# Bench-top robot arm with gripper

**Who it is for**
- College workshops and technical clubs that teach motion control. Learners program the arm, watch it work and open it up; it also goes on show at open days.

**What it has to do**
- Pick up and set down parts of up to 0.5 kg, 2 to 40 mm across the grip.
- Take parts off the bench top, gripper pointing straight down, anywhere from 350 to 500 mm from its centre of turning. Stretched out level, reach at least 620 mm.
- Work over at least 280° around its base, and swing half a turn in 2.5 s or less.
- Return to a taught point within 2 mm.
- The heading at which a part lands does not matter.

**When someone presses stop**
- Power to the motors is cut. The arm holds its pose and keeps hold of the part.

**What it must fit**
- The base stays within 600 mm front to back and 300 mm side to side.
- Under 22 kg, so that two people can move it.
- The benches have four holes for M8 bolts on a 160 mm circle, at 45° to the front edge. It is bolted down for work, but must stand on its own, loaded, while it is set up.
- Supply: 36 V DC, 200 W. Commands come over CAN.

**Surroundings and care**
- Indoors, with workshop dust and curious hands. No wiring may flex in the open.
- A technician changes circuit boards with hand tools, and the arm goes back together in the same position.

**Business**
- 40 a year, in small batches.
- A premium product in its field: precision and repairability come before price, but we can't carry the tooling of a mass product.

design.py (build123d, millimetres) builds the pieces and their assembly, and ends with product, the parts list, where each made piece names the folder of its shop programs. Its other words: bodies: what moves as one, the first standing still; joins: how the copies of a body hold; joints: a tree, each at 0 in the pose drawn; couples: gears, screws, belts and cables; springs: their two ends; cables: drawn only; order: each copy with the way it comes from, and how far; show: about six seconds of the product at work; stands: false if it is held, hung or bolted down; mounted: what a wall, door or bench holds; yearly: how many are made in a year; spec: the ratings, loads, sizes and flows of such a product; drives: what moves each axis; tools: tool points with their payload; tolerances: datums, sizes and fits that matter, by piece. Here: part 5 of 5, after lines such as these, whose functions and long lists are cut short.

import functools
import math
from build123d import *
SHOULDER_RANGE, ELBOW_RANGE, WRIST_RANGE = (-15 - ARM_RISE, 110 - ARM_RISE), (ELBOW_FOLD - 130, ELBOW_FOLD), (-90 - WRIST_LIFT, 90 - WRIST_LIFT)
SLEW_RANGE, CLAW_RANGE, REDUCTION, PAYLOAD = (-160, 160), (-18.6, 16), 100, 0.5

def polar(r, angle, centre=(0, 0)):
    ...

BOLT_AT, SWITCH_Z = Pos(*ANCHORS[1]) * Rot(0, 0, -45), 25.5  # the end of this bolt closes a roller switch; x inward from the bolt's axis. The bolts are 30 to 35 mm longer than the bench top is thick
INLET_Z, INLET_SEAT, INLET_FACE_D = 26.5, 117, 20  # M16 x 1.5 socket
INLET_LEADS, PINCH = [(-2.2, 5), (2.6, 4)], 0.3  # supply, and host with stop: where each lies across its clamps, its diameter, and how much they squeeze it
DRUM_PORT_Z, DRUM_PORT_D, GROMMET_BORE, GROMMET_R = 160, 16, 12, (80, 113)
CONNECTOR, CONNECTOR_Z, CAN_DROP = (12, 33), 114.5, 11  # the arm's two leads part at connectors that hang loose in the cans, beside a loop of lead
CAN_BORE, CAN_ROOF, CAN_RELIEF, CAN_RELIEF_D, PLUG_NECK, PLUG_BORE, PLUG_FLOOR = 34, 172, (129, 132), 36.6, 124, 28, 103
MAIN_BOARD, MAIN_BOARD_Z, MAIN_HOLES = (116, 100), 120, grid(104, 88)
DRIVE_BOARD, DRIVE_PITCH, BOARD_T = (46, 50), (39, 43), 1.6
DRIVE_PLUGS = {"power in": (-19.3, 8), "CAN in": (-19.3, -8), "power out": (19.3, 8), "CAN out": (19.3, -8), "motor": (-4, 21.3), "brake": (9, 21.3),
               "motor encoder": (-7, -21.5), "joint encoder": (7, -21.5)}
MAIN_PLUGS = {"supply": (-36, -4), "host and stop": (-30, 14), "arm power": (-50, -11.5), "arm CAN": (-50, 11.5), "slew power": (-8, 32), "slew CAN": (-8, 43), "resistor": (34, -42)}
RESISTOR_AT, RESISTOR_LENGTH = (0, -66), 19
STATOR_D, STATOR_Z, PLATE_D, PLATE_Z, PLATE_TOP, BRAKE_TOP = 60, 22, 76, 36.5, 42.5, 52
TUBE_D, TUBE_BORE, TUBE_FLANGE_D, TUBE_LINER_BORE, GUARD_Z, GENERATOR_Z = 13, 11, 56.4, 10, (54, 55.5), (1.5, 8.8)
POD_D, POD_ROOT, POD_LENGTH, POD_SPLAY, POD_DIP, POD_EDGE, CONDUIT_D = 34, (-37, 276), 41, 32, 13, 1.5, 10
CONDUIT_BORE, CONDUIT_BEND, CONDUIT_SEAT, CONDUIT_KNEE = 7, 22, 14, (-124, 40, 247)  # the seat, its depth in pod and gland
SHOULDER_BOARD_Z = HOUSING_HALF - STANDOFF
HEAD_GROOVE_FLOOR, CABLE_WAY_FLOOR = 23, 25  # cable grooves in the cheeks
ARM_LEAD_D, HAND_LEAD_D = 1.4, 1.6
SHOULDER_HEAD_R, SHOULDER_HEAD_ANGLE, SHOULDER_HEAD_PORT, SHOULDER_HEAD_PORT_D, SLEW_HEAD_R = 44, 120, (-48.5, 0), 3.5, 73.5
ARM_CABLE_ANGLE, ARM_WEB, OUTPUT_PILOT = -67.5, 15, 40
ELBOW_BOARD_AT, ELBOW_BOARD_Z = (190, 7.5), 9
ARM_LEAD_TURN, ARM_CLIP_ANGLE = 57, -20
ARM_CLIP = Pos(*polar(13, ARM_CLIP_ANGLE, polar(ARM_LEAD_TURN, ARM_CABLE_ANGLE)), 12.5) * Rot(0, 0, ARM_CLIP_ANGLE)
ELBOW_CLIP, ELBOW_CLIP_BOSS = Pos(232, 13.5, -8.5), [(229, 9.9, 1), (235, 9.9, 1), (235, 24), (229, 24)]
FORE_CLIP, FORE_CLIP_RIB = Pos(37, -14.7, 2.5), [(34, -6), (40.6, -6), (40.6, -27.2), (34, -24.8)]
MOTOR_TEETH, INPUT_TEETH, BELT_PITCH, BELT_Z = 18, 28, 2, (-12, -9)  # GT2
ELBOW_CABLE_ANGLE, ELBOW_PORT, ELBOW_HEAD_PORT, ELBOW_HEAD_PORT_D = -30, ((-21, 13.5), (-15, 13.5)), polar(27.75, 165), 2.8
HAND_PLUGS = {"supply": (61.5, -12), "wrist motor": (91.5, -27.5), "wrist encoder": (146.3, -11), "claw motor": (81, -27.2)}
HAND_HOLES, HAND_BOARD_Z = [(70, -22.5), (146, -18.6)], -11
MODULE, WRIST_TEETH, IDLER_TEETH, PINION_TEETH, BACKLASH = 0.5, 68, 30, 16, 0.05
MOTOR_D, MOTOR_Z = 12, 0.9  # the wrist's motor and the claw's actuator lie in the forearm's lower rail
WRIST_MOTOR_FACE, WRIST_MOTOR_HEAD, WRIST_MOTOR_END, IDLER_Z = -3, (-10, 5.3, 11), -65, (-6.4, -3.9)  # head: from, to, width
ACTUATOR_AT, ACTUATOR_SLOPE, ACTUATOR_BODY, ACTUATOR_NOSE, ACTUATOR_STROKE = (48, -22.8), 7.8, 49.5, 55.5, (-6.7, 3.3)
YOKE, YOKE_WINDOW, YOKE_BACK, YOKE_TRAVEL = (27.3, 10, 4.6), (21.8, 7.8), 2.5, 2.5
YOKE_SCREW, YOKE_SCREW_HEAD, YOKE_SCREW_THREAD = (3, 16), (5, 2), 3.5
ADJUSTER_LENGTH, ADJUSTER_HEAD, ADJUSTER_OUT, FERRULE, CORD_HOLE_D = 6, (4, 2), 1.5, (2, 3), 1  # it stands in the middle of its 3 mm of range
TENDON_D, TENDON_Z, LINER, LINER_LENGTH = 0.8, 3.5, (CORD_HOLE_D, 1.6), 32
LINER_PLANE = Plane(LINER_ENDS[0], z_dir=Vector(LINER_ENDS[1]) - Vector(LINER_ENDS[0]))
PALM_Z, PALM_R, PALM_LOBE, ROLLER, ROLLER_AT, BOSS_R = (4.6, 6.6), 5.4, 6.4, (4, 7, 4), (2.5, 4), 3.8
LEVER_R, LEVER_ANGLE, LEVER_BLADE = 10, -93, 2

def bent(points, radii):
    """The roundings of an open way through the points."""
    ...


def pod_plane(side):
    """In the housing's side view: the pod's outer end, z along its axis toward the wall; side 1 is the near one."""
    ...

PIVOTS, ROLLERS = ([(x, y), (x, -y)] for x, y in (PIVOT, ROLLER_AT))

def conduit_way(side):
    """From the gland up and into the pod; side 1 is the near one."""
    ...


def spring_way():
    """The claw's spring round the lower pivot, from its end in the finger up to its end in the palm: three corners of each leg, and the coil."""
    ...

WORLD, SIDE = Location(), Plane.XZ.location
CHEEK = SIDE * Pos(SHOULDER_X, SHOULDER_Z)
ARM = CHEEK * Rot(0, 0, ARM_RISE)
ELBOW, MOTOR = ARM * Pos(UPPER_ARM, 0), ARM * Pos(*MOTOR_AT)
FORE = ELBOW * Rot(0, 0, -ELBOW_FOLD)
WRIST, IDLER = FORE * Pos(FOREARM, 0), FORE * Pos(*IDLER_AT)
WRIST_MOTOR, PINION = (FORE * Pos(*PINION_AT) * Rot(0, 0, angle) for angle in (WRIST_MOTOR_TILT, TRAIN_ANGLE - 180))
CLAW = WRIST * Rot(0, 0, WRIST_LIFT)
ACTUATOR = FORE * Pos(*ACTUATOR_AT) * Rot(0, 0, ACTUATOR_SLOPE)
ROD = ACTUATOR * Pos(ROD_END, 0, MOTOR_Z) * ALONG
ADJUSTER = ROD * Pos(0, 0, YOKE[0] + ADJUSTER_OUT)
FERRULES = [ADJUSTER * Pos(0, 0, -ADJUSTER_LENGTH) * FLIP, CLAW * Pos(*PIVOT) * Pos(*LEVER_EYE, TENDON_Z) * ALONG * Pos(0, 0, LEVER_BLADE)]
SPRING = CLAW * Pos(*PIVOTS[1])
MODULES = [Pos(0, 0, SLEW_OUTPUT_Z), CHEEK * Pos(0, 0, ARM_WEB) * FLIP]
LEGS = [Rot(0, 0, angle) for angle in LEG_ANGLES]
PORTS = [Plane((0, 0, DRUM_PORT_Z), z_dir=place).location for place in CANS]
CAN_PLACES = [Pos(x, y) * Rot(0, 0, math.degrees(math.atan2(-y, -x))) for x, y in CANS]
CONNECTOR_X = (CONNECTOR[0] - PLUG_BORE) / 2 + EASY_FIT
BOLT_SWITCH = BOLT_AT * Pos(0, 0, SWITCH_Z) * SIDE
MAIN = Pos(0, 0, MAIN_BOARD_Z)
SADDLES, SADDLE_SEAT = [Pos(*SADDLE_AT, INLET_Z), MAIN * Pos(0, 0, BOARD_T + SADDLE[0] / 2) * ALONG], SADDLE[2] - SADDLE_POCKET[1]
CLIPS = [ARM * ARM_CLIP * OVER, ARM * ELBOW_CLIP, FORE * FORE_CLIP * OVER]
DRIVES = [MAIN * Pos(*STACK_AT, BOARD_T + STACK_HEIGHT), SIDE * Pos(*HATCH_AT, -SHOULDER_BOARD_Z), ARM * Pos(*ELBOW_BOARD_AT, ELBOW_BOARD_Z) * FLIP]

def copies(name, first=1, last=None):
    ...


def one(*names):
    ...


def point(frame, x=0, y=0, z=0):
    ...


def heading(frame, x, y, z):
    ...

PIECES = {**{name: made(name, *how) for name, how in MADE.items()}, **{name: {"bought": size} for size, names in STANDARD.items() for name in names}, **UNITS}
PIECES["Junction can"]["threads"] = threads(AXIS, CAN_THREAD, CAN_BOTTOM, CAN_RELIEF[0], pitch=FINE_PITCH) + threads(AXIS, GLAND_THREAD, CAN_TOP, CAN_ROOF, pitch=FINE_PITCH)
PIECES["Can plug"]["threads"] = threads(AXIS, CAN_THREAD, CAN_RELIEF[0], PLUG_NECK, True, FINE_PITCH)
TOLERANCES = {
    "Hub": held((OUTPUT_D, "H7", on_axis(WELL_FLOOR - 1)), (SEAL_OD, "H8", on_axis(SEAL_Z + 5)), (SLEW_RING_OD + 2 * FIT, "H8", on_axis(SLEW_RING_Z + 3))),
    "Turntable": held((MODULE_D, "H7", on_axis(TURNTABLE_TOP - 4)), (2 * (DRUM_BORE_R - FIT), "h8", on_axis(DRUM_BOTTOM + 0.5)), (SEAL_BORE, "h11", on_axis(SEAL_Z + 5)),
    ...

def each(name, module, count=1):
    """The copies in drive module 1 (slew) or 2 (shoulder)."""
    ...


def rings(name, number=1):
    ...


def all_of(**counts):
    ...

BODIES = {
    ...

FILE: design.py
    "forearm": one("Elbow flexspline", "Grease cup", "Cup O-ring", "Elbow bearing inner ring", "Elbow hub", "Elbow encoder ring", "Elbow axle", "Axle shim", "Axle liner", "Near forearm", "Far forearm",
                   "Forearm root", "Hand board", "Wrist gearmotor", "Wrist head screw", "Idler bearing inner ring", "Wrist encoder", "Claw actuator", "Cord liner") + ["Lead clip-3", "Clip screw-3"]
    + all_of(Axle_bearing_inner_ring=3, Flexspline_screw=6, Elbow_hub_screw=4, Forearm_dowel=2, Forearm_screw=6, Hand_board_screw=2, Wrist_motor_screw=2, Actuator_screw=2, Wrist_bearing_outer_ring=2,
             Wrist_encoder_screw=2, Wrist_O_ring=2, Wrist_cap=2, Wrist_disc=2),
    "wrist pinion": one("Wrist gearmotor shaft", "Wrist pinion"),
    "wrist idler": one("Wrist idler", "Idler bearing outer ring"),
    "palm": one("Palm", "Wrist gear", "Wrist magnet", "Claw spring") + all_of(Wrist_bearing_inner_ring=2, Cord_roller=2, Pivot_pin=2),
    "claw rod": one("Claw actuator rod", "Yoke screw", "Series spring"),
    "claw yoke": one("Cord yoke", "Cord adjuster", "Cord ferrule"),
    "upper finger": one("Finger", "Finger pad", "Claw sector", "Claw lever", "Lever pin") + ["Cord ferrule-2"],
    "lower finger": ["Finger-2", "Finger pad-2", "Claw sector-2", "Drive pin-1"],
}


def joined(how, *pairs):
    """Each pair is two copies, or two lists of copies that are joined one to one."""
    listed = lambda side, other: side if isinstance(side, list) else [side] * (len(other) if isinstance(other, list) else 1)
    return [[a, b, how] for first, second in pairs for a, b in zip(listed(first, second), listed(second, first))]


def two(name):
    return copies(name, 1, 2)

# Every screw and stud goes in with medium thread lock. O-rings, grommets, buffers and glands grip by their squeezed rubber, which is listed as a press fit
# Dowels are m6 in reamed H7 holes, the standoffs clinch into the hatch, and the seals' cases are 0.2 to 0.3 over their bores: all are drawn at their nominal size
JOINS = joined(
    "glue", (two("Hub panel"), "Hub-1"), ("Slew encoder ring-1", "Hub-1"), (two("Stator"), two("Motor housing")), (two("Rotor"), two("Rotor shaft")), ("Wrist magnet-1", "Palm-1"),
    *[(two(name), two("Rotor shaft")) for name in ("Wave generator", "Brake disc", "Motor encoder ring")], (one("Motor pulley", "Elbow brake disc"), "Elbow motor rotor-1"),
    (one("Elbow pulley", "Elbow wave generator"), "Elbow sleeve-1"), ("Wrist pinion-1", "Wrist gearmotor shaft-1"), ("Cord liner-1", "Near forearm-1"), ("Shoulder encoder ring-1", "Shoulder hub-1"),
    (two("Tab"), "Near housing-1"), (copies("Tab", 3, 4), "Far housing-1"), ("Arm core-1", "Far upper arm-1"), ("Elbow encoder ring-1", "Elbow hub-1"), (two("Wire tube"), two("Circular spline")),
    ("Idler bearing outer ring-1", "Wrist idler-1"), ("Idler bearing inner ring-1", "Far forearm-1"), (two("Finger pad"), two("Finger")),
    (copies("Anchor pad", 1, 4), "Ballast-1"), (two("Tube liner"), two("Wire tube")), ("Cover pad-1", "Groove cover-1"), (two("Stop pad"), "Arm root-1"),
    *[(two(f"{joint} disc"), two(f"{joint} cap")) for joint in ("Shoulder", "Elbow", "Wrist")],
) + joined(
    "press", ("Lip seal-1", "Hub-1"), (copies("Block dowel", 1, 4), copies("Foot block", 1, 4)), ("Stop pin-1", "Turntable-1"), (two("Neck dowel"), "Turret shell-1"), (one("Near conduit", "Far conduit"), two("Gland")),
    (two("Housing dowel"), "Far housing-1"), (two("Arm dowel"), one("Far upper arm", "Arm root")), (two("Forearm dowel"), "Near forearm-1"), (two("Port grommet"), "Drum-1"),
    (copies("Rotor bearing inner ring", 1, 4), sorted(2 * two("Rotor shaft"))), (copies("Rotor bearing outer ring", 1, 4)[1::2], two("End plate")),
    (one("Shoulder bearing inner ring", "Hub dowel"), "Shoulder hub-1"), (copies("Shaft seal", 1, 3), [*two("Wave generator"), "Grease shield-1"]), ("Cup O-ring-1", "Grease cup-1"),
    (one("Stop post", "Shoulder stop pin", "Elbow stop pin"), one("Hub", "Far housing", "Far upper arm")), (copies("Drum dowel", 1, 4), "Drum-1"),
    (one("Slew buffer", "Shoulder buffer", "Elbow buffer"), one("Stop post", "Shoulder stop pin", "Elbow stop pin")),
    (two("Axle bearing outer ring"), "Elbow sleeve-1"), ("Elbow axle-1", "Near forearm-1"),
    (two("Wrist bearing outer ring"), one("Near forearm", "Far forearm")),
    (two("Pivot pin"), "Palm-1"), (two("Pivot pin"), "Wrist gear-1"), ("Lever pin-1", one("Finger", "Claw sector", "Claw lever")), ("Drive pin-1", ["Finger-2", "Claw sector-2"]),
    (two("Shoulder O-ring"), ["Shoulder retainer-1", "Motor housing-2"]), (two("Elbow O-ring"), one("Elbow retainer", "Elbow plate")), (two("Wrist O-ring"), one("Near forearm", "Far forearm")),
    *[(two(f"{joint} cap"), two(f"{joint} O-ring")) for joint in ("Shoulder", "Elbow", "Wrist")],
    (one("Shoulder grommet", "Elbow grommet", "Axle liner"), one("Shoulder retainer", "Elbow retainer", "Elbow axle")),
    (copies("Hatch standoff", 1, 4), "Hatch-1"),
)


def hinge(name, on, moves, frame, travel=None):
    return {"name": name, "type": "hinge", "on": on, "moves": moves, "at": point(frame), "axis": heading(frame, 0, 0, 1), **({"range": list(travel)} if travel else {})}


JOINTS = [
    hinge("slew", "base", "turret", MODULES[0], SLEW_RANGE),
    hinge("slew rotor", "turret", "slew rotor", MODULES[0] * Pos(0, 0, STATOR_Z)),
    hinge("shoulder", "turret", "upper arm", CHEEK, SHOULDER_RANGE),
    hinge("shoulder rotor", "turret", "shoulder rotor", CHEEK),
    hinge("elbow", "upper arm", "forearm", ELBOW, ELBOW_RANGE),
    hinge("elbow input", "upper arm", "elbow input", ELBOW * Pos(0, 0, BELT_Z[1])),
    hinge("elbow rotor", "upper arm", "elbow rotor", MOTOR),
    hinge("wrist", "forearm", "palm", WRIST, WRIST_RANGE),
    hinge("wrist idler", "forearm", "wrist idler", IDLER * Pos(0, 0, IDLER_Z[1])),
    hinge("wrist pinion", "forearm", "wrist pinion", WRIST_MOTOR),
    hinge("claw", "palm", "upper finger", CLAW * Pos(*PIVOTS[0]), CLAW_RANGE),
    {"name": "claw rod", "type": "slide", "on": "forearm", "moves": "claw rod", "at": point(ACTUATOR, ACTUATOR_NOSE, 0, MOTOR_Z), "axis": heading(ACTUATOR, 1, 0, 0)},
    {"name": "claw yoke", "type": "slide", "on": "claw rod", "moves": "claw yoke", "at": point(ROD, 0, 0, YOKE_BACK / 2), "axis": heading(ROD, 0, 0, 1), "range": [0, YOKE_TRAVEL], "holds_by": "load"},
    hinge("lower finger", "palm", "lower finger", CLAW * Pos(*PIVOTS[1])),
]

COUPLES = [
    {"follows": "slew rotor", "drive": "slew", "ratio": -REDUCTION - 1, "between": ["Wave generator-1", "Circular spline-1"], "unit": True},
    {"follows": "shoulder rotor", "drive": "shoulder", "ratio": REDUCTION + 1, "between": ["Wave generator-2", "Circular spline-2"], "unit": True},
    {"follows": "elbow input", "drive": "elbow", "ratio": -REDUCTION, "between": one("Elbow wave generator", "Elbow flexspline"), "unit": True},
    {"follows": "elbow rotor", "drive": "elbow input", "between": one("Motor pulley", "Elbow pulley"), "belt": "Belt-1"},
    {"follows": "wrist idler", "drive": "wrist", "ratio": -WRIST_TEETH / IDLER_TEETH, "between": one("Wrist idler", "Wrist gear")},
    {"follows": "wrist pinion", "drive": "wrist idler", "ratio": -IDLER_TEETH / PINION_TEETH, "between": one("Wrist pinion", "Wrist idler")},
    {"follows": "claw rod", "drive": "claw", "ratio": round(math.radians(LEVER_R), 4), "cable": True},
    {"follows": "lower finger", "drive": "claw", "ratio": -1, "between": ["Claw sector-2", "Claw sector-1"]},
]

SPRINGS = [{"copy": "Claw spring-1", **{end: [body, point(SPRING, *leg[-1])] for end, body, leg in zip(("from", "to"), ("lower finger", "palm"), spring_way()[0])}},
           {"copy": "Series spring-1", "from": ["claw yoke", point(ROD, 0, 0, YOKE_BACK)], "to": ["claw rod", point(ROD, 0, 0, YOKE_SCREW[1])]}]

# Torque at the joint = motor x ratio x efficiency: 0.32 x 101 x 0.62, 0.055 x 156 x 0.6, 0.2 x 4.25 x 0.95, and for both fingers 120 N x 10 mm x 0.87 less the spring's 15 N mm
# The claw's speed is that of its free stroke. The series spring gives from 87 N on: 0.65 mm at 120 N, 1.4 at the stall, and solid at 2.8.
# Over the wrist's range the cord's way changes by 0.7 mm; spring and cord take that up with 30 N, so a gripped part stays gripped with the actuator at rest
SERVOS = [
    {"joint": "slew", "by": ["Stator-1", "Rotor-1"], "rated": 20, "peak": 30, "speed": 90, "brake": True},
    {"joint": "shoulder", "by": ["Stator-2", "Rotor-2"], "rated": 20, "peak": 30, "speed": 90, "brake": True},
    {"joint": "elbow", "by": one("Elbow motor", "Elbow motor rotor"), "rated": 5, "peak": 11, "speed": 120, "brake": True},
    {"joint": "wrist", "by": one("Wrist gearmotor", "Wrist gearmotor shaft"), "rated": 0.8, "peak": 1.3, "speed": 180},
    {"joint": "claw", "by": one("Claw actuator", "Claw actuator rod"), "rated": 1, "peak": 1.35, "speed": 70, "with": "wrist"},
]


# ---------------------------------------------------------------- order of assembly
def put(names, frame=WORLD, travel=40, way=(0, 0, 1)):
    """From the frame's +z, or from its -z for a negative travel."""
    return {"put": names if isinstance(names, list) else [names], "from": heading(frame, *(math.copysign(1, travel) * Vector(way))), "travel": abs(travel)}


def group(name, first, *steps):
    return {"group": name, "steps": [{"put": first if isinstance(first, list) else [first]}, *steps]}


def module_steps(k):
    frame = MODULES[k - 1]
    return [
        group(f"rotor {k}", f"Rotor shaft-{k}", put(f"Rotor-{k}", frame), put(rings("Rotor", 2 * k - 1), frame, -20)),
        group(f"wire tube {k}", f"Wire tube-{k}", put(f"Tube liner-{k}", frame, 60)),
        group(f"end plate {k}", f"End plate-{k}", put(rings("Rotor", 2 * k), frame, -15)),
        group(f"module {k}", f"Motor housing-{k}", put(f"Stator-{k}", frame), put(f"Rotor wave spring-{k}", frame, 50), put(f"@rotor {k}", frame, 60), put(f"@end plate {k}", frame, 30),
              put(each("End plate screw", k, 4), frame, 25), put([f"Brake-{k}", f"Brake disc-{k}"], frame, 20), put([f"Motor encoder-{k}", f"Motor encoder ring-{k}"], frame, 10),
              put(f"Rotor guard-{k}", frame, 10), put(each("Brake screw", k, 3), frame, 25), put([f"Circular spline-{k}", f"Flexspline-{k}", f"Wave generator-{k}"], frame, -30),
              put(each("Reducer screw", k, 8), frame, -35), put(f"Shaft seal-{k}", frame, -15), put(f"@wire tube {k}", frame, -60)),
    ]


def leg_steps(k):
    frame = LEGS[k - 1]
    return [
        group(f"foot {k}", f"Foot block-{k}", put(f"Block dowel-{k}", travel=15)),
        group(f"leg {k}", f"Leg-{k}", put(f"@foot {k}", travel=-30), put(f"Block screw-{k}", travel=-35), put(f"Ball foot-{k}", travel=-25)),
        put(f"Leg collar-{k}", frame, 30, (1, 0, 0)), put(f"@leg {k}", frame, 80, (1, 0, 0)), put(each("Leg screw", k, 2), travel=-40),
    ]


def cap_groups(joint, frame):
    return [group(f"{joint} cap {k}", f"{joint} cap-{k}", put(f"{joint} O-ring-{k}", frame, -travel), put(f"{joint} disc-{k}", frame, travel)) for k, travel in ((1, 10), (2, -10))]


def cap_steps(joint, frame):
    return [put(f"@{joint} cap {k}", frame, travel) for k, travel in ((1, 25), (2, -25))]


def clip_steps(k):
    return [put(f"Lead clip-{k}", CLIPS[k - 1], 20), put(f"Clip screw-{k}", CLIPS[k - 1], 20)]


def drive_board_steps(k):
    return [put(f"Drive board-{k}", DRIVES[k - 1], 30), put(each("Drive board screw", k, 4) if k < 3 else copies("Elbow board screw", 1, 4), DRIVES[k - 1], 30)]


# In service the caps are pried off, the hatch comes out with its board, the links' far halves lift off in place, and the legs' screws lie behind the ballast. With the cans' plugs out, the arm's two
# connectors hang out below and are parted by hand, and their upper halves pass out by the glands' holes; the arm then lifts off its four foot screws and two dowels, which opens the deck over
# the fuses. With the ports' grommets drawn inward, the shell comes off for boards and slew module. Saddles, clips and the groove's cover are tightened once the leads lie in them.
# The belt is a closed loop that is laid in its grooves before motor and forearm; the conduits are bent and pushed into gland and pod
ORDER = [
    *module_steps(1), *module_steps(2), *cap_groups("Shoulder", SIDE), *cap_groups("Elbow", ARM), *cap_groups("Wrist", FORE),
    {"put": one("Hub")},
    put("Hub panel-1", way=(0, 1, 0)), put("Hub panel-2", way=(0, -1, 0)),
    *[step for k in range(1, 5) for step in leg_steps(k)],
    put("Stop post-1", travel=45), put("Slew buffer-1", travel=35), put("Slew encoder ring-1"), put("Lip seal-1"), put("Inlet socket-1", way=(-1, 0, 0)),
    group("drum", "Drum-1", put(two("Drum dowel"), travel=-15), put(copies("Drum dowel", 3, 4), travel=15)),
    group("ballast", "Ballast-1", put(copies("Anchor pad", 1, 4), travel=-10)),
    group("turntable", "Turntable-1", put("Stop pin-1", travel=-20), put("Encoder read head-1", travel=-30), put(each("Read head screw", 1, 2), travel=-30), put("@module 1", travel=60),
          put(each("Flange screw", 1, 6), travel=30), put("Braking resistor-1", travel=30), put(two("Resistor screw"), travel=30), put(copies("Main spacer", 1, 4), travel=30),
          put("@drum", travel=50), put(copies("Drum screw", 1, 8), travel=-50)),
    put("@turntable", travel=50), put(copies("Slew output screw", 1, 8), travel=-55), put("Lead saddle-1", travel=-40), put("Lead saddle-2", travel=-30), put(two("Hub saddle screw"), travel=-50),
    group("bolt switch", "Switch angle-1", put("Bolt switch-1", BOLT_SWITCH, 15), put(two("Bolt switch screw"), BOLT_SWITCH, 15)),
    put("@bolt switch", travel=-40), put(two("Switch angle screw"), travel=-40),
    put("@ballast", travel=-25), put(copies("Ballast screw", 1, 6), travel=-30),
    group("saddles", "Lead saddle-3", put(two("Saddle nut"), SADDLES[1], 10), put("Lead saddle-4", SADDLES[1], -15), put(two("Board saddle screw"), SADDLES[1], -25)),
    group("boards", "Main board-1", put("@saddles", travel=15), put(two("Saddle foot screw"), travel=-15), put(copies("Stack spacer", 1, 4), travel=10), put(copies("Stack screw", 1, 4), travel=-15), *drive_board_steps(1)),
    put("@boards", travel=70), put(copies("Main board screw", 1, 4), travel=70),
    group("shell", "Turret shell-1", put(two("Junction can"), travel=-100), put(two("Gland"), travel=25), put(two("Neck dowel"), travel=15)),
    put("@shell", travel=110), put(copies("Shell screw", 1, 8), travel=30),
    *[{"put": [f"Port grommet-{k}"], "path": [list(-95 * Vector(heading(port, 0, 0, 1))), [0, 0, 45]]} for k, port in enumerate(PORTS, 1)],
    put(two("Arm connector"), travel=-40), put(two("Can plug"), travel=-32), put("Neck ring-1", travel=25),

    group("finger 1", "Finger-1", put("Lever pin-1", CLAW, 10), put("Claw sector-1", CLAW, -10), put("Claw lever-1", CLAW, 10), put("Cord ferrule-2", CLAW, 10), put("Finger pad-1", CLAW, 10)),
    group("finger 2", "Finger-2", put("Drive pin-1", CLAW, 10), put("Claw sector-2", CLAW, -10), put("Finger pad-2", CLAW, 10)),
    group("claw", "Palm-1", put("Wrist magnet-1", CLAW, 10), put(two("Pivot pin"), CLAW, -20), put(two("Cord roller"), CLAW, -15), put("Claw spring-1", CLAW, -20), put("@finger 1", CLAW, -15),
          put("@finger 2", CLAW, -15), put("Wrist gear-1", CLAW, -15)),
    group("idler", "Wrist idler-1", put(rings("Idler"), FORE, 10)),
    group("wrist drive", one("Wrist gearmotor", "Wrist gearmotor shaft"), put("Wrist pinion-1", FORE, -10)),
    group("series spring", "Yoke screw-1", put("Series spring-1", ROD, -25)),
    group("claw drive", one("Claw actuator", "Claw actuator rod"), put("Cord yoke-1", ROD, 10),
          {"put": ["@series spring"], "path": [list(6.1 * Vector(heading(ROD, 0, 0, 1))), list(10 * Vector(heading(ROD, 0, 1, 0)))]}, put("Cord adjuster-1", ROD, 10), put("Cord ferrule-1", ROD, 10, (0, 1, 0))),
    group("near forearm", "Near forearm-1", *clip_steps(3), put(two("Forearm dowel"), FORE, -15), put(rings("Wrist", 1), FORE, -20), put("Elbow axle-1", FORE, -20), put("Axle liner-1", FORE, 30),
          put("@claw drive", FORE, -20), put(two("Actuator screw"), FORE, -15), put("Cord liner-1", FORE, -15), put("Forearm root-1", FORE, -25),
          put(copies("Forearm screw", 5, 6), FORE, -25), put("@claw", FORE, -25)),
    group("far forearm", "Far forearm-1", put(rings("Wrist", 2), FORE, 20), put("Hand board-1", FORE, 20), put(two("Hand board screw"), FORE, 20), put("@idler", FORE, 15), put("@wrist drive", FORE, 20),
          put(two("Wrist motor screw"), FORE, -15)),
    group("sleeve", "Elbow sleeve-1", put(rings("Axle", 1), FORE, 10), put(rings("Axle", 2), FORE, -10)),
    group("grease cup", "Grease cup-1", put("Cup O-ring-1", FORE, -10)),
    group("grease shield", "Grease shield-1", put("Shaft seal-3", FORE, 10)),
    {"group": "forearm", "steps": [
        {"put": ["@near forearm"]}, put("@far forearm", FORE, -35), put("Forearm screw-1", FORE, 25), put("Wrist head screw-1", FORE, 15), put(copies("Forearm screw", 2, 4), FORE, -25),
        put("Wrist encoder-1", FORE, 10), put(two("Wrist encoder screw"), FORE, 10), *cap_steps("Wrist", FORE), put("@grease cup", FORE, -30),
        put(one("Elbow circular spline", "Elbow flexspline", "Elbow wave generator"), FORE, -25), put(copies("Flexspline screw", 1, 6), FORE, 15), put("@sleeve", FORE, -20),
        put("@grease shield", FORE, -15), put("Elbow pulley-1", FORE, -10), put("Axle shim-1", FORE, -10), put(rings("Axle", 3), FORE, -10)]},
    group("elbow motor", one("Elbow motor", "Elbow motor rotor"), put("Motor plate-1", ARM, -15), put(copies("Elbow motor screw", 1, 3), ARM, -15), put("Motor pulley-1", ARM, -10),
          put(one("Elbow brake", "Elbow brake disc"), ARM, 15), put(two("Elbow brake screw"), ARM, 15)),
    group("near upper arm", "Near upper arm-1", *clip_steps(1), *drive_board_steps(3), put(rings("Elbow"), ARM, 20), put("Elbow retainer-1", ARM, 15), put(copies("Elbow retainer screw", 1, 6), ARM, 15),
          put("Elbow grommet-1", ARM, 10)),
    group("arm root", "Arm root-1", put("Arm dowel-2", ARM, 15), put(two("Stop pad"), ARM, -15)),
    group("elbow plate", "Elbow plate-1", put("Axle wave spring-1", ARM, 10)),
    group("upper arm", "Far upper arm-1", *clip_steps(2), put("Arm dowel-1", ARM, 15), put("Elbow stop pin-1", ARM, 30), put("Elbow buffer-1", ARM, 30), put("Arm strip-1", ARM, 20), put("Arm core-1", ARM, 20),
          put("@elbow motor", ARM, 30), put(copies("Motor plate screw", 1, 3), ARM, -20), put("@forearm", ARM, 35), {"put": one("Belt"), "in_place": "wound"},
          put("Belt guard-1", ARM, 20), put(two("Belt guard screw"), ARM, 20), put("@elbow plate", ARM, -15), put(copies("Spline screw", 1, 6), ARM, -20),
          put("@near upper arm", ARM, 35), put("@arm root", ARM, -30), put(copies("Arm screw", 1, 6), ARM, 30), put("Arm screw-7", ARM, -30),
          put("Elbow hub-1", ARM, 20), put(copies("Elbow hub screw", 1, 4), ARM, 20), put("Elbow encoder ring-1", ARM, 10),
          put("Elbow encoder read head-1", ARM, 10), put(two("Elbow head screw"), ARM, 10), *cap_steps("Elbow", ARM)),
    group("near housing", "Near housing-1", put("Near pod-1", SIDE, 30), put(two("Pod screw"), SIDE, -45)),
    group("hatch", "Hatch-1", put(copies("Hatch standoff", 1, 4), SIDE, -15), *drive_board_steps(2)),
    group("shoulder hub", "Shoulder hub-1", put(rings("Shoulder"), SIDE, -20), put("Hub dowel-1", SIDE, -10)),
    group("groove cover", "Groove cover-1", put("Cover pad-1", SIDE, -10)),
    group("arm", "Far housing-1", put("Far pod-1", SIDE, -30), put(copies("Pod screw", 3, 4), SIDE, 45), put("@groove cover", SIDE, 30), put(two("Cover screw"), SIDE, -15),
          put("Shoulder stop pin-1", SIDE, 30), put("Shoulder buffer-1", SIDE, 20), put(two("Housing dowel"), SIDE, 15),
          put("@upper arm", SIDE, 50), put("@near housing", SIDE, 50), put(copies("Housing screw", 1, 4), SIDE, -45), put("@module 2", SIDE, -60), put(each("Flange screw", 2, 6), SIDE, -25),
          put("@shoulder hub", SIDE, 25), put(copies("Shoulder output screw", 1, 8), SIDE, 40), put("Shoulder retainer-1", SIDE, 20),
          put(copies("Retainer screw", 1, 6), SIDE, 25), put("Shoulder grommet-1", SIDE, 15), put("Shoulder encoder ring-1", SIDE, 10), put("Encoder read head-2", SIDE, 10), put(each("Read head screw", 2, 2), SIDE, 15),
          put("@hatch", SIDE, -30), put(copies("Hatch screw", 1, 4), SIDE, -15), *cap_steps("Shoulder", SIDE), put(two("Tab"), SIDE, 35), put(copies("Tab", 3, 4), SIDE, -35)),
    put("@arm", travel=30), put(copies("Foot screw", 1, 4), travel=50), {"put": one("Near conduit", "Far conduit"), "in_place": "threaded"},
]


# ---------------------------------------------------------------- cables
BEND = 3.4  # radius, in diameters


def cable(d, *legs, finish="black rubber"):
    """Each leg is a body, a frame and corners in it; a corner's fourth number is its own bend radius."""
    corners = [(body, Vector(point(frame, *corner[:3])), corner[3] if len(corner) > 3 else BEND * d) for body, frame, *leg in legs for corner in leg]
    bodies, points, radii = zip(*corners)
    through = []
    for k, (start, _, end) in enumerate(bent(points, radii)):
        for at, other in [(start, k - 1)] * (k > 0) + [(end, k + 1)] * (k < len(points) - 1):
            way = (points[max(k, other)] - points[min(k, other)]).normalized()
            if not through or math.dist(tuple(at), through[-1][1]) > 0.2:
                through.append([bodies[k], [round(v, 2) for v in at], [round(v, 4) for v in way]])
    return {"d": d, "finish": finish, "through": through}


def plugged(body, frame, place, *heights):
    """A leg that stands on a board's socket, through these heights over the board."""
    return (body, frame, *[(*place, BOARD_T + height) for height in heights])


def inlet_cable(lead, socket_name):
    """Between its two clamps it has 135 mm to twist in."""
    y, d = lead
    return cable(d, ("base", WORLD, (-INLET_SEAT + 8, y, INLET_Z), (0, y, INLET_Z)), ("turret", WORLD, (0, y, 162)), plugged("turret", MAIN, MAIN_PLUGS[socket_name], 40, 8))


def drum_cable(d, side, socket_name, y=0):
    """From the main board through the drum's port, down the can and up again into the connector."""
    (at_x, at_y), low, r = MAIN_PLUGS[socket_name], PLUG_FLOOR + 2, (CAN_DROP - CONNECTOR_X) / 2
    return cable(d, plugged("turret", MAIN, (at_x, at_y + y), 4, DRUM_PORT_Z - MAIN_BOARD_Z - BOARD_T),
                 ("turret", CAN_PLACES[side < 0], (CAN_DROP, y, DRUM_PORT_Z), (CAN_DROP, y, low, r), (CONNECTOR_X, y, low, r), (CONNECTOR_X, y, CONNECTOR_Z)))


def conduit_cable(d, side, inside, board_socket, arch):
    """From the connector through gland, conduit and pod to the shoulder's board."""
    top, hose = CONNECTOR_Z + CONNECTOR[1], [(*corner, CONDUIT_BEND) for corner in conduit_way(side)[1:-1]]
    return cable(d, ("turret", CAN_PLACES[side < 0], (CONNECTOR_X, 0, top), (CONNECTOR_X, 0, top + 6), (0, 0, CAN_ROOF - 4)), ("turret", WORLD, *hose),
                 ("turret", SIDE * pod_plane(side).location, (0, 0, POD_LENGTH + inside[0])), ("turret", SIDE, *inside[1:]), plugged("turret", DRIVES[1], DRIVE_PLUGS[board_socket], arch, 4))


def cheek_cable(d, socket_name, arch, y, z, *legs):
    """From the shoulder's board along the far cheek's groove to the drive module."""
    x = 0.3 * abs(y) - 94.5
    return cable(d, plugged("turret", DRIVES[1], DRIVE_PLUGS[socket_name], 4, arch), ("turret", CHEEK, (x, y, BOARD_T + arch - SHOULDER_BOARD_Z), (x, y, z)), *legs)


def shoulder_cable(socket_name, arch, y, z, *corners):
    """Under the cover's pad, over the rotor guard, through the shoulder's wire tube and the first clip, and along the upper arm's lower rail."""
    low, over, clipped = ARM_LEAD_D / 2 - CABLE_WAY_FLOOR, ARM_WEB - GUARD_Z[1] - 1, ARM_CLIP.position.Z - ARM_LEAD_D / 2
    turn = ARM_LEAD_TURN - y * math.tan(math.radians(ARM_CLIP_ANGLE - ARM_CABLE_ANGLE) / 2)
    return cheek_cable(ARM_LEAD_D, socket_name, arch, y, low, ("turret", CHEEK, (-37, y, low), (-33.5, y, over), (0, y, over)),
                       ("upper arm", ARM * Rot(0, 0, ARM_CABLE_ANGLE), (0, y, 16.5), (44, y, 16.5), (turn, y, clipped)),
                       ("upper arm", ARM * ARM_CLIP, (5, y, -ARM_LEAD_D / 2), (13, y, z - ARM_CLIP.position.Z)), ("upper arm", ARM, (57, -65.5, z), *corners))


def power_core(y, z, pole):
    """One of the two 36 V cores to the elbow's board; it turns up into its plug over the belt's guard."""
    x, at = arm_socket("power in", 0)[:2]
    return shoulder_cable("power out", 15, y, z, (120, -29.7, z), (138, -18.5, z), (152, -17.5, z), (164.6, pole - 11.5, z), (164.6, pole - 11.5, -7.3), (x, at + pole, -7.3), (x, at + pole, 3.4))


def arm_socket(name, z):
    x, y = DRIVE_PLUGS[name]
    return (ELBOW_BOARD_AT[0] + x, ELBOW_BOARD_AT[1] - y, z)


def from_arm_socket(name, z):
    """The corners of a lead that leaves the elbow's board and turns at that height."""
    return [arm_socket(name, ELBOW_BOARD_Z - BOARD_T - 4), arm_socket(name, z)]


def to_hand_socket(name, z):
    return [(*HAND_PLUGS[name], z), (*HAND_PLUGS[name], HAND_BOARD_Z + BOARD_T + 4)]


# Contacts go into their plugs after a lead is threaded. Through the joints' bores the leads run as loose cores, which take the twist, and behind the hatch
# and the far halves they lie in a service loop; each is drawn as one taut cable
SLEW = MODULES[0]
CABLES = [
    inlet_cable(INLET_LEADS[0], "supply"),
    inlet_cable(INLET_LEADS[1], "host and stop"),
    cable(1.6, ("base", BOLT_AT, (20, 0, 20.5), (30, 0, 20.5)), ("base", WORLD, (-84, 0.4, 23), (-INLET_SEAT + 8, 0.4, 23))),
    cable(2.4, plugged("turret", MAIN, MAIN_PLUGS["resistor"], 4, 18), ("turret", WORLD, (31, RESISTOR_AT[1], 140), (31, RESISTOR_AT[1], 91), (RESISTOR_AT[0] + RESISTOR_LENGTH / 2, RESISTOR_AT[1], 91))),
    cable(3, plugged("turret", MAIN, MAIN_PLUGS["slew power"], 4, 42), plugged("turret", DRIVES[0], DRIVE_PLUGS["power in"], 20.5, 4)),
    cable(2.4, plugged("turret", MAIN, MAIN_PLUGS["slew CAN"], 4, 48), plugged("turret", DRIVES[0], DRIVE_PLUGS["CAN in"], 26.5, 4)),
    cable(3, plugged("turret", DRIVES[0], DRIVE_PLUGS["motor"], 4, 22), ("turret", SLEW, (14, 57, 123), (14, 57, 64), (-41, 4, 64), (-41, 4, 38), (-26, 4, 38))),
    cable(1.6, plugged("turret", DRIVES[0], DRIVE_PLUGS["brake"], 4, 16), ("turret", SLEW, (24, 57, 117), (24, 57, 50), (*polar(28, 67), 50))),
    cable(2, plugged("turret", DRIVES[0], DRIVE_PLUGS["motor encoder"], 4, 16), ("turret", SLEW, (22, -55, 117), (22, -55, 52.8), (*polar(28, 292), 52.8))),
    cable(1.6, plugged("turret", DRIVES[0], DRIVE_PLUGS["joint encoder"], 4, 16), ("turret", SLEW, (38, -56, 117), (38, -56, 61), (-40, -3, 61), (-40, -3, 37), (-58, -3, 17.5), (5.5 - SLEW_HEAD_R, -3, 17.5))),

    *[drum_cable(2.2, 1, "arm power", y) for y in (-1.2, 1.2)],
    drum_cable(3, -1, "arm CAN"),
    conduit_cable(4.5, 1, [25], "power in", 28),
    conduit_cable(3, -1, [20, (-19, 283, 2)], "CAN in", 17.5),
    cheek_cable(3, "motor", 27, 4.1, -23.1, ("turret", CHEEK, (-26, 4.1, -23.1))),
    cheek_cable(1.6, "brake", 16, 6.5, -22, ("turret", CHEEK, (-40, 6.5, -22), (-36, 6.5, -31), (-27.2, 6.5, -31))),
    cheek_cable(2, "motor encoder", 20, -4, -22.5, ("turret", CHEEK, (-38, -4, -22.5), (-36, -4, -37.8), (-27.7, -4, -37.8))),
    cable(1.6, plugged("turret", DRIVES[1], DRIVE_PLUGS["joint encoder"], 4, 36), ("turret", CHEEK, (-104, 0, 19.6), (*SHOULDER_HEAD_PORT, 19.6), (*SHOULDER_HEAD_PORT, 38.2), (-39, 27, 38.2), (-31.5, 32.6, 38.2))),
    power_core(1.6, 9.8, -1.5),
    power_core(0, 11.4, 1.5),
    shoulder_cable("CAN out", 12, -1.6, 13.2, (122, -28.5, 13.2), (122, 18, 13.2), (161, 29, 13.2), (164, 26, -3.8), *from_arm_socket("CAN in", -3.8)[::-1]),

    cable(2, ("upper arm", ARM, *from_arm_socket("motor", -9.2), (171, -17.5, -9.2), (161, -18.5, -3.5), (155.5, -16.1, -3))),
    cable(1.2, ("upper arm", ARM, *from_arm_socket("brake", -4.8), (199, -22.5, -4.8), (197, -22.5, 11.6), (185, -6, 11.6), (157.5, -4, 11.6))),
    cable(1.6, ("upper arm", ARM, *from_arm_socket("motor encoder", -5.3), (172, 21, -5.3), (157.5, 14.2, -4.6))),
    cable(1.4, ("upper arm", ARM, *from_arm_socket("joint encoder", -3.8), (204, 23.5, -3.8), (218, 22, -3.8), (231, 10.5, 9.2)),
          ("upper arm", ELBOW, (*ELBOW_HEAD_PORT, 9.2), (*ELBOW_HEAD_PORT, 19.7, 4.3), (-20.6, 13, 19.6), (-20, 18.7, 19.3))),
    cable(HAND_LEAD_D, ("upper arm", ARM, *from_arm_socket("CAN out", ELBOW_CLIP.position.Z + HAND_LEAD_D / 2)), ("upper arm", ARM * ELBOW_CLIP, *[(x, 0, HAND_LEAD_D / 2) for x in (-9, 5)]),
          ("upper arm", ELBOW, (-35, ELBOW_PORT[0][1], -10.8), (ELBOW_PORT[0][0] - 1.5, ELBOW_PORT[0][1], -10.8)),
          ("upper arm", ELBOW * Rot(0, 0, -40), (-19.5, 1, -19.6), (0, 0, -19.6)), ("forearm", FORE * Rot(0, 0, ELBOW_CABLE_ANGLE), (0, 0, 18), (14.6, 0, 18), (14.6, 0, 6), (30, 0, 6)),
          ("forearm", FORE * FORE_CLIP, *[(x, 0, -HAND_LEAD_D / 2) for x in (-4.7, 5)]), ("forearm", FORE, *to_hand_socket("supply", FORE_CLIP.position.Z - HAND_LEAD_D / 2))),

    cable(1.6, ("forearm", WRIST_MOTOR, (WRIST_MOTOR_END, 2, 3)), ("forearm", FORE, (99, -23.3, 3), *to_hand_socket("wrist motor", 3))),
    cable(1.6, ("forearm", ACTUATOR, (20, -6.9, 3.5)), ("forearm", FORE, *to_hand_socket("claw motor", 3.5))),
    cable(1.4, ("forearm", WRIST, (-7, -0.8, 12.8), (-10.7, -1.1, 12.8), (-13.6, -1.4, 6), (-22, -4.8, 6)), ("forearm", ACTUATOR, (126, -0.85, 6)), ("forearm", FORE, *to_hand_socket("wrist encoder", 6))),

    # The claw's cord: Vectran, 700 N breaking load and 280 N at a knot. Each end is knotted and set in epoxy, and its ferrule is crimped over the knot; so only the plain cord runs in liner and rollers
    cable(TENDON_D, ("claw yoke", FERRULES[0], (0, 0, FERRULE[1])), ("claw yoke", ADJUSTER, (0, 0, ADJUSTER_HEAD[1] + 1, 20)),
          ("forearm", ACTUATOR * LINER_PLANE.location, (0, 0, -1, 20), (0, 0, LINER_LENGTH + 1, 20)), ("palm", CLAW, (ROLLER_AT[0], 0, TENDON_Z)),
          ("upper finger", FERRULES[1], (0, 0, -LEVER_BLADE), (0, 0, FERRULE[1])), finish="#d8c58a plastic"),
]

SHOW = [{"move": {"slew": slew, "shoulder": shoulder, "elbow": elbow, "wrist": wrist, "claw": claw}, "seconds": seconds} for slew, shoulder, elbow, wrist, claw, seconds in (
    (-50, -50, 20, -30, 14, 1.3), (-50, -50, 20, -30, -10, 0.5), (-50, 10, -15, 5, -10, 1), (115, 25, 50, -70, -10, 2), (115, -45, 10, -25, -10, 1), (115, -45, 10, -25, 14, 0.5), (0, 0, 0, 0, 0, 1.5))]

product = {
    "name": "Articulated robot arm with gripper",
    "yearly": 40,
    "stands": False,
    "mounted": copies("Anchor pad", 1, 4),  # at work it is bolted to the bench; on its feet alone it only stands and is set up
    "bodies": BODIES,
    "joins": JOINS,
    "joints": JOINTS,
    "couples": COUPLES,
    "springs": SPRINGS,
    "drives": SERVOS,
    "tools": [{"on": "Palm-1", "at": point(CLAW, 42, 0, 1), "payload_kg": PAYLOAD}],
    # Rails. 36 V, held by the controller to 5.5 A in all, from the cabinet's supply, which limits at 10 A; by the inlet socket and the main board's 7.5 A fuse. The stop button's two loops come by the same socket
    # and hold two force-guided relays in series, whose break contacts the controller reads back. Ahead of them a MOSFET ramps the 36 V bus up, and opens first, so the contacts switch no current.
    # When they drop, all bridges lose their supply. The main board's clamp switches the braking resistor onto the bus.
    # The coils of both relays, and of the relay that switches the release line, return to 0 V by one more core of the host's lead and the bolt switch: without that bench bolt neither bus nor brakes go live.
    # Hold, 36 V 0.3 A: the three brakes' own line, by a 500 mA fuse, the second contact of both relays and a core of the CAN leads. It is parted from the bus, so a stop closes the brakes whatever the motors feed back.
    # Release, 36 V 0.3 A: the cabinet's hold-to-run button feeds the brakes alone, by the inlet and another core, so that the arm can be moved by hand with the bus off. It passes a switch that the controller
    # closes only after it has seen the button open, and for 30 s at most; the controller reads button, release and hold, and does not start while one of them is live out of turn.
    # 3.3 V 0.3 A: a converter on each board. Bus and CAN run from the main board to the slew's drive board (3 A fuse), and by the conduits (5 A fuse) to the shoulder's, and from there (3 A fuse) to the elbow's.
    # On the elbow's board a 1 A fuse guards the hand board's four thin cores.
    # Slew and shoulder (3.6 A peak in a phase), elbow (2.4 A): the motor on its drive board's 5 A three-phase bridge, the 36 V brake on its coil switch, the motor encoder on its
    # quadrature input, the joint's read head on its SPI input; a lead each.
    # Wrist (0.4 A) and claw (0.3 A): the 24 V motor on one of the hand board's bridges at two thirds' duty, with its encoder in the same lead; the wrist encoder on its SPI input. No lead crosses the wrist.
    "cables": CABLES,
    "order": ORDER,
    "show": SHOW,
    "spec": {"grams": 19500, "volts": 36, "watts": 200},
    "tolerances": TOLERANCES,
    "pieces": PIECES,
}
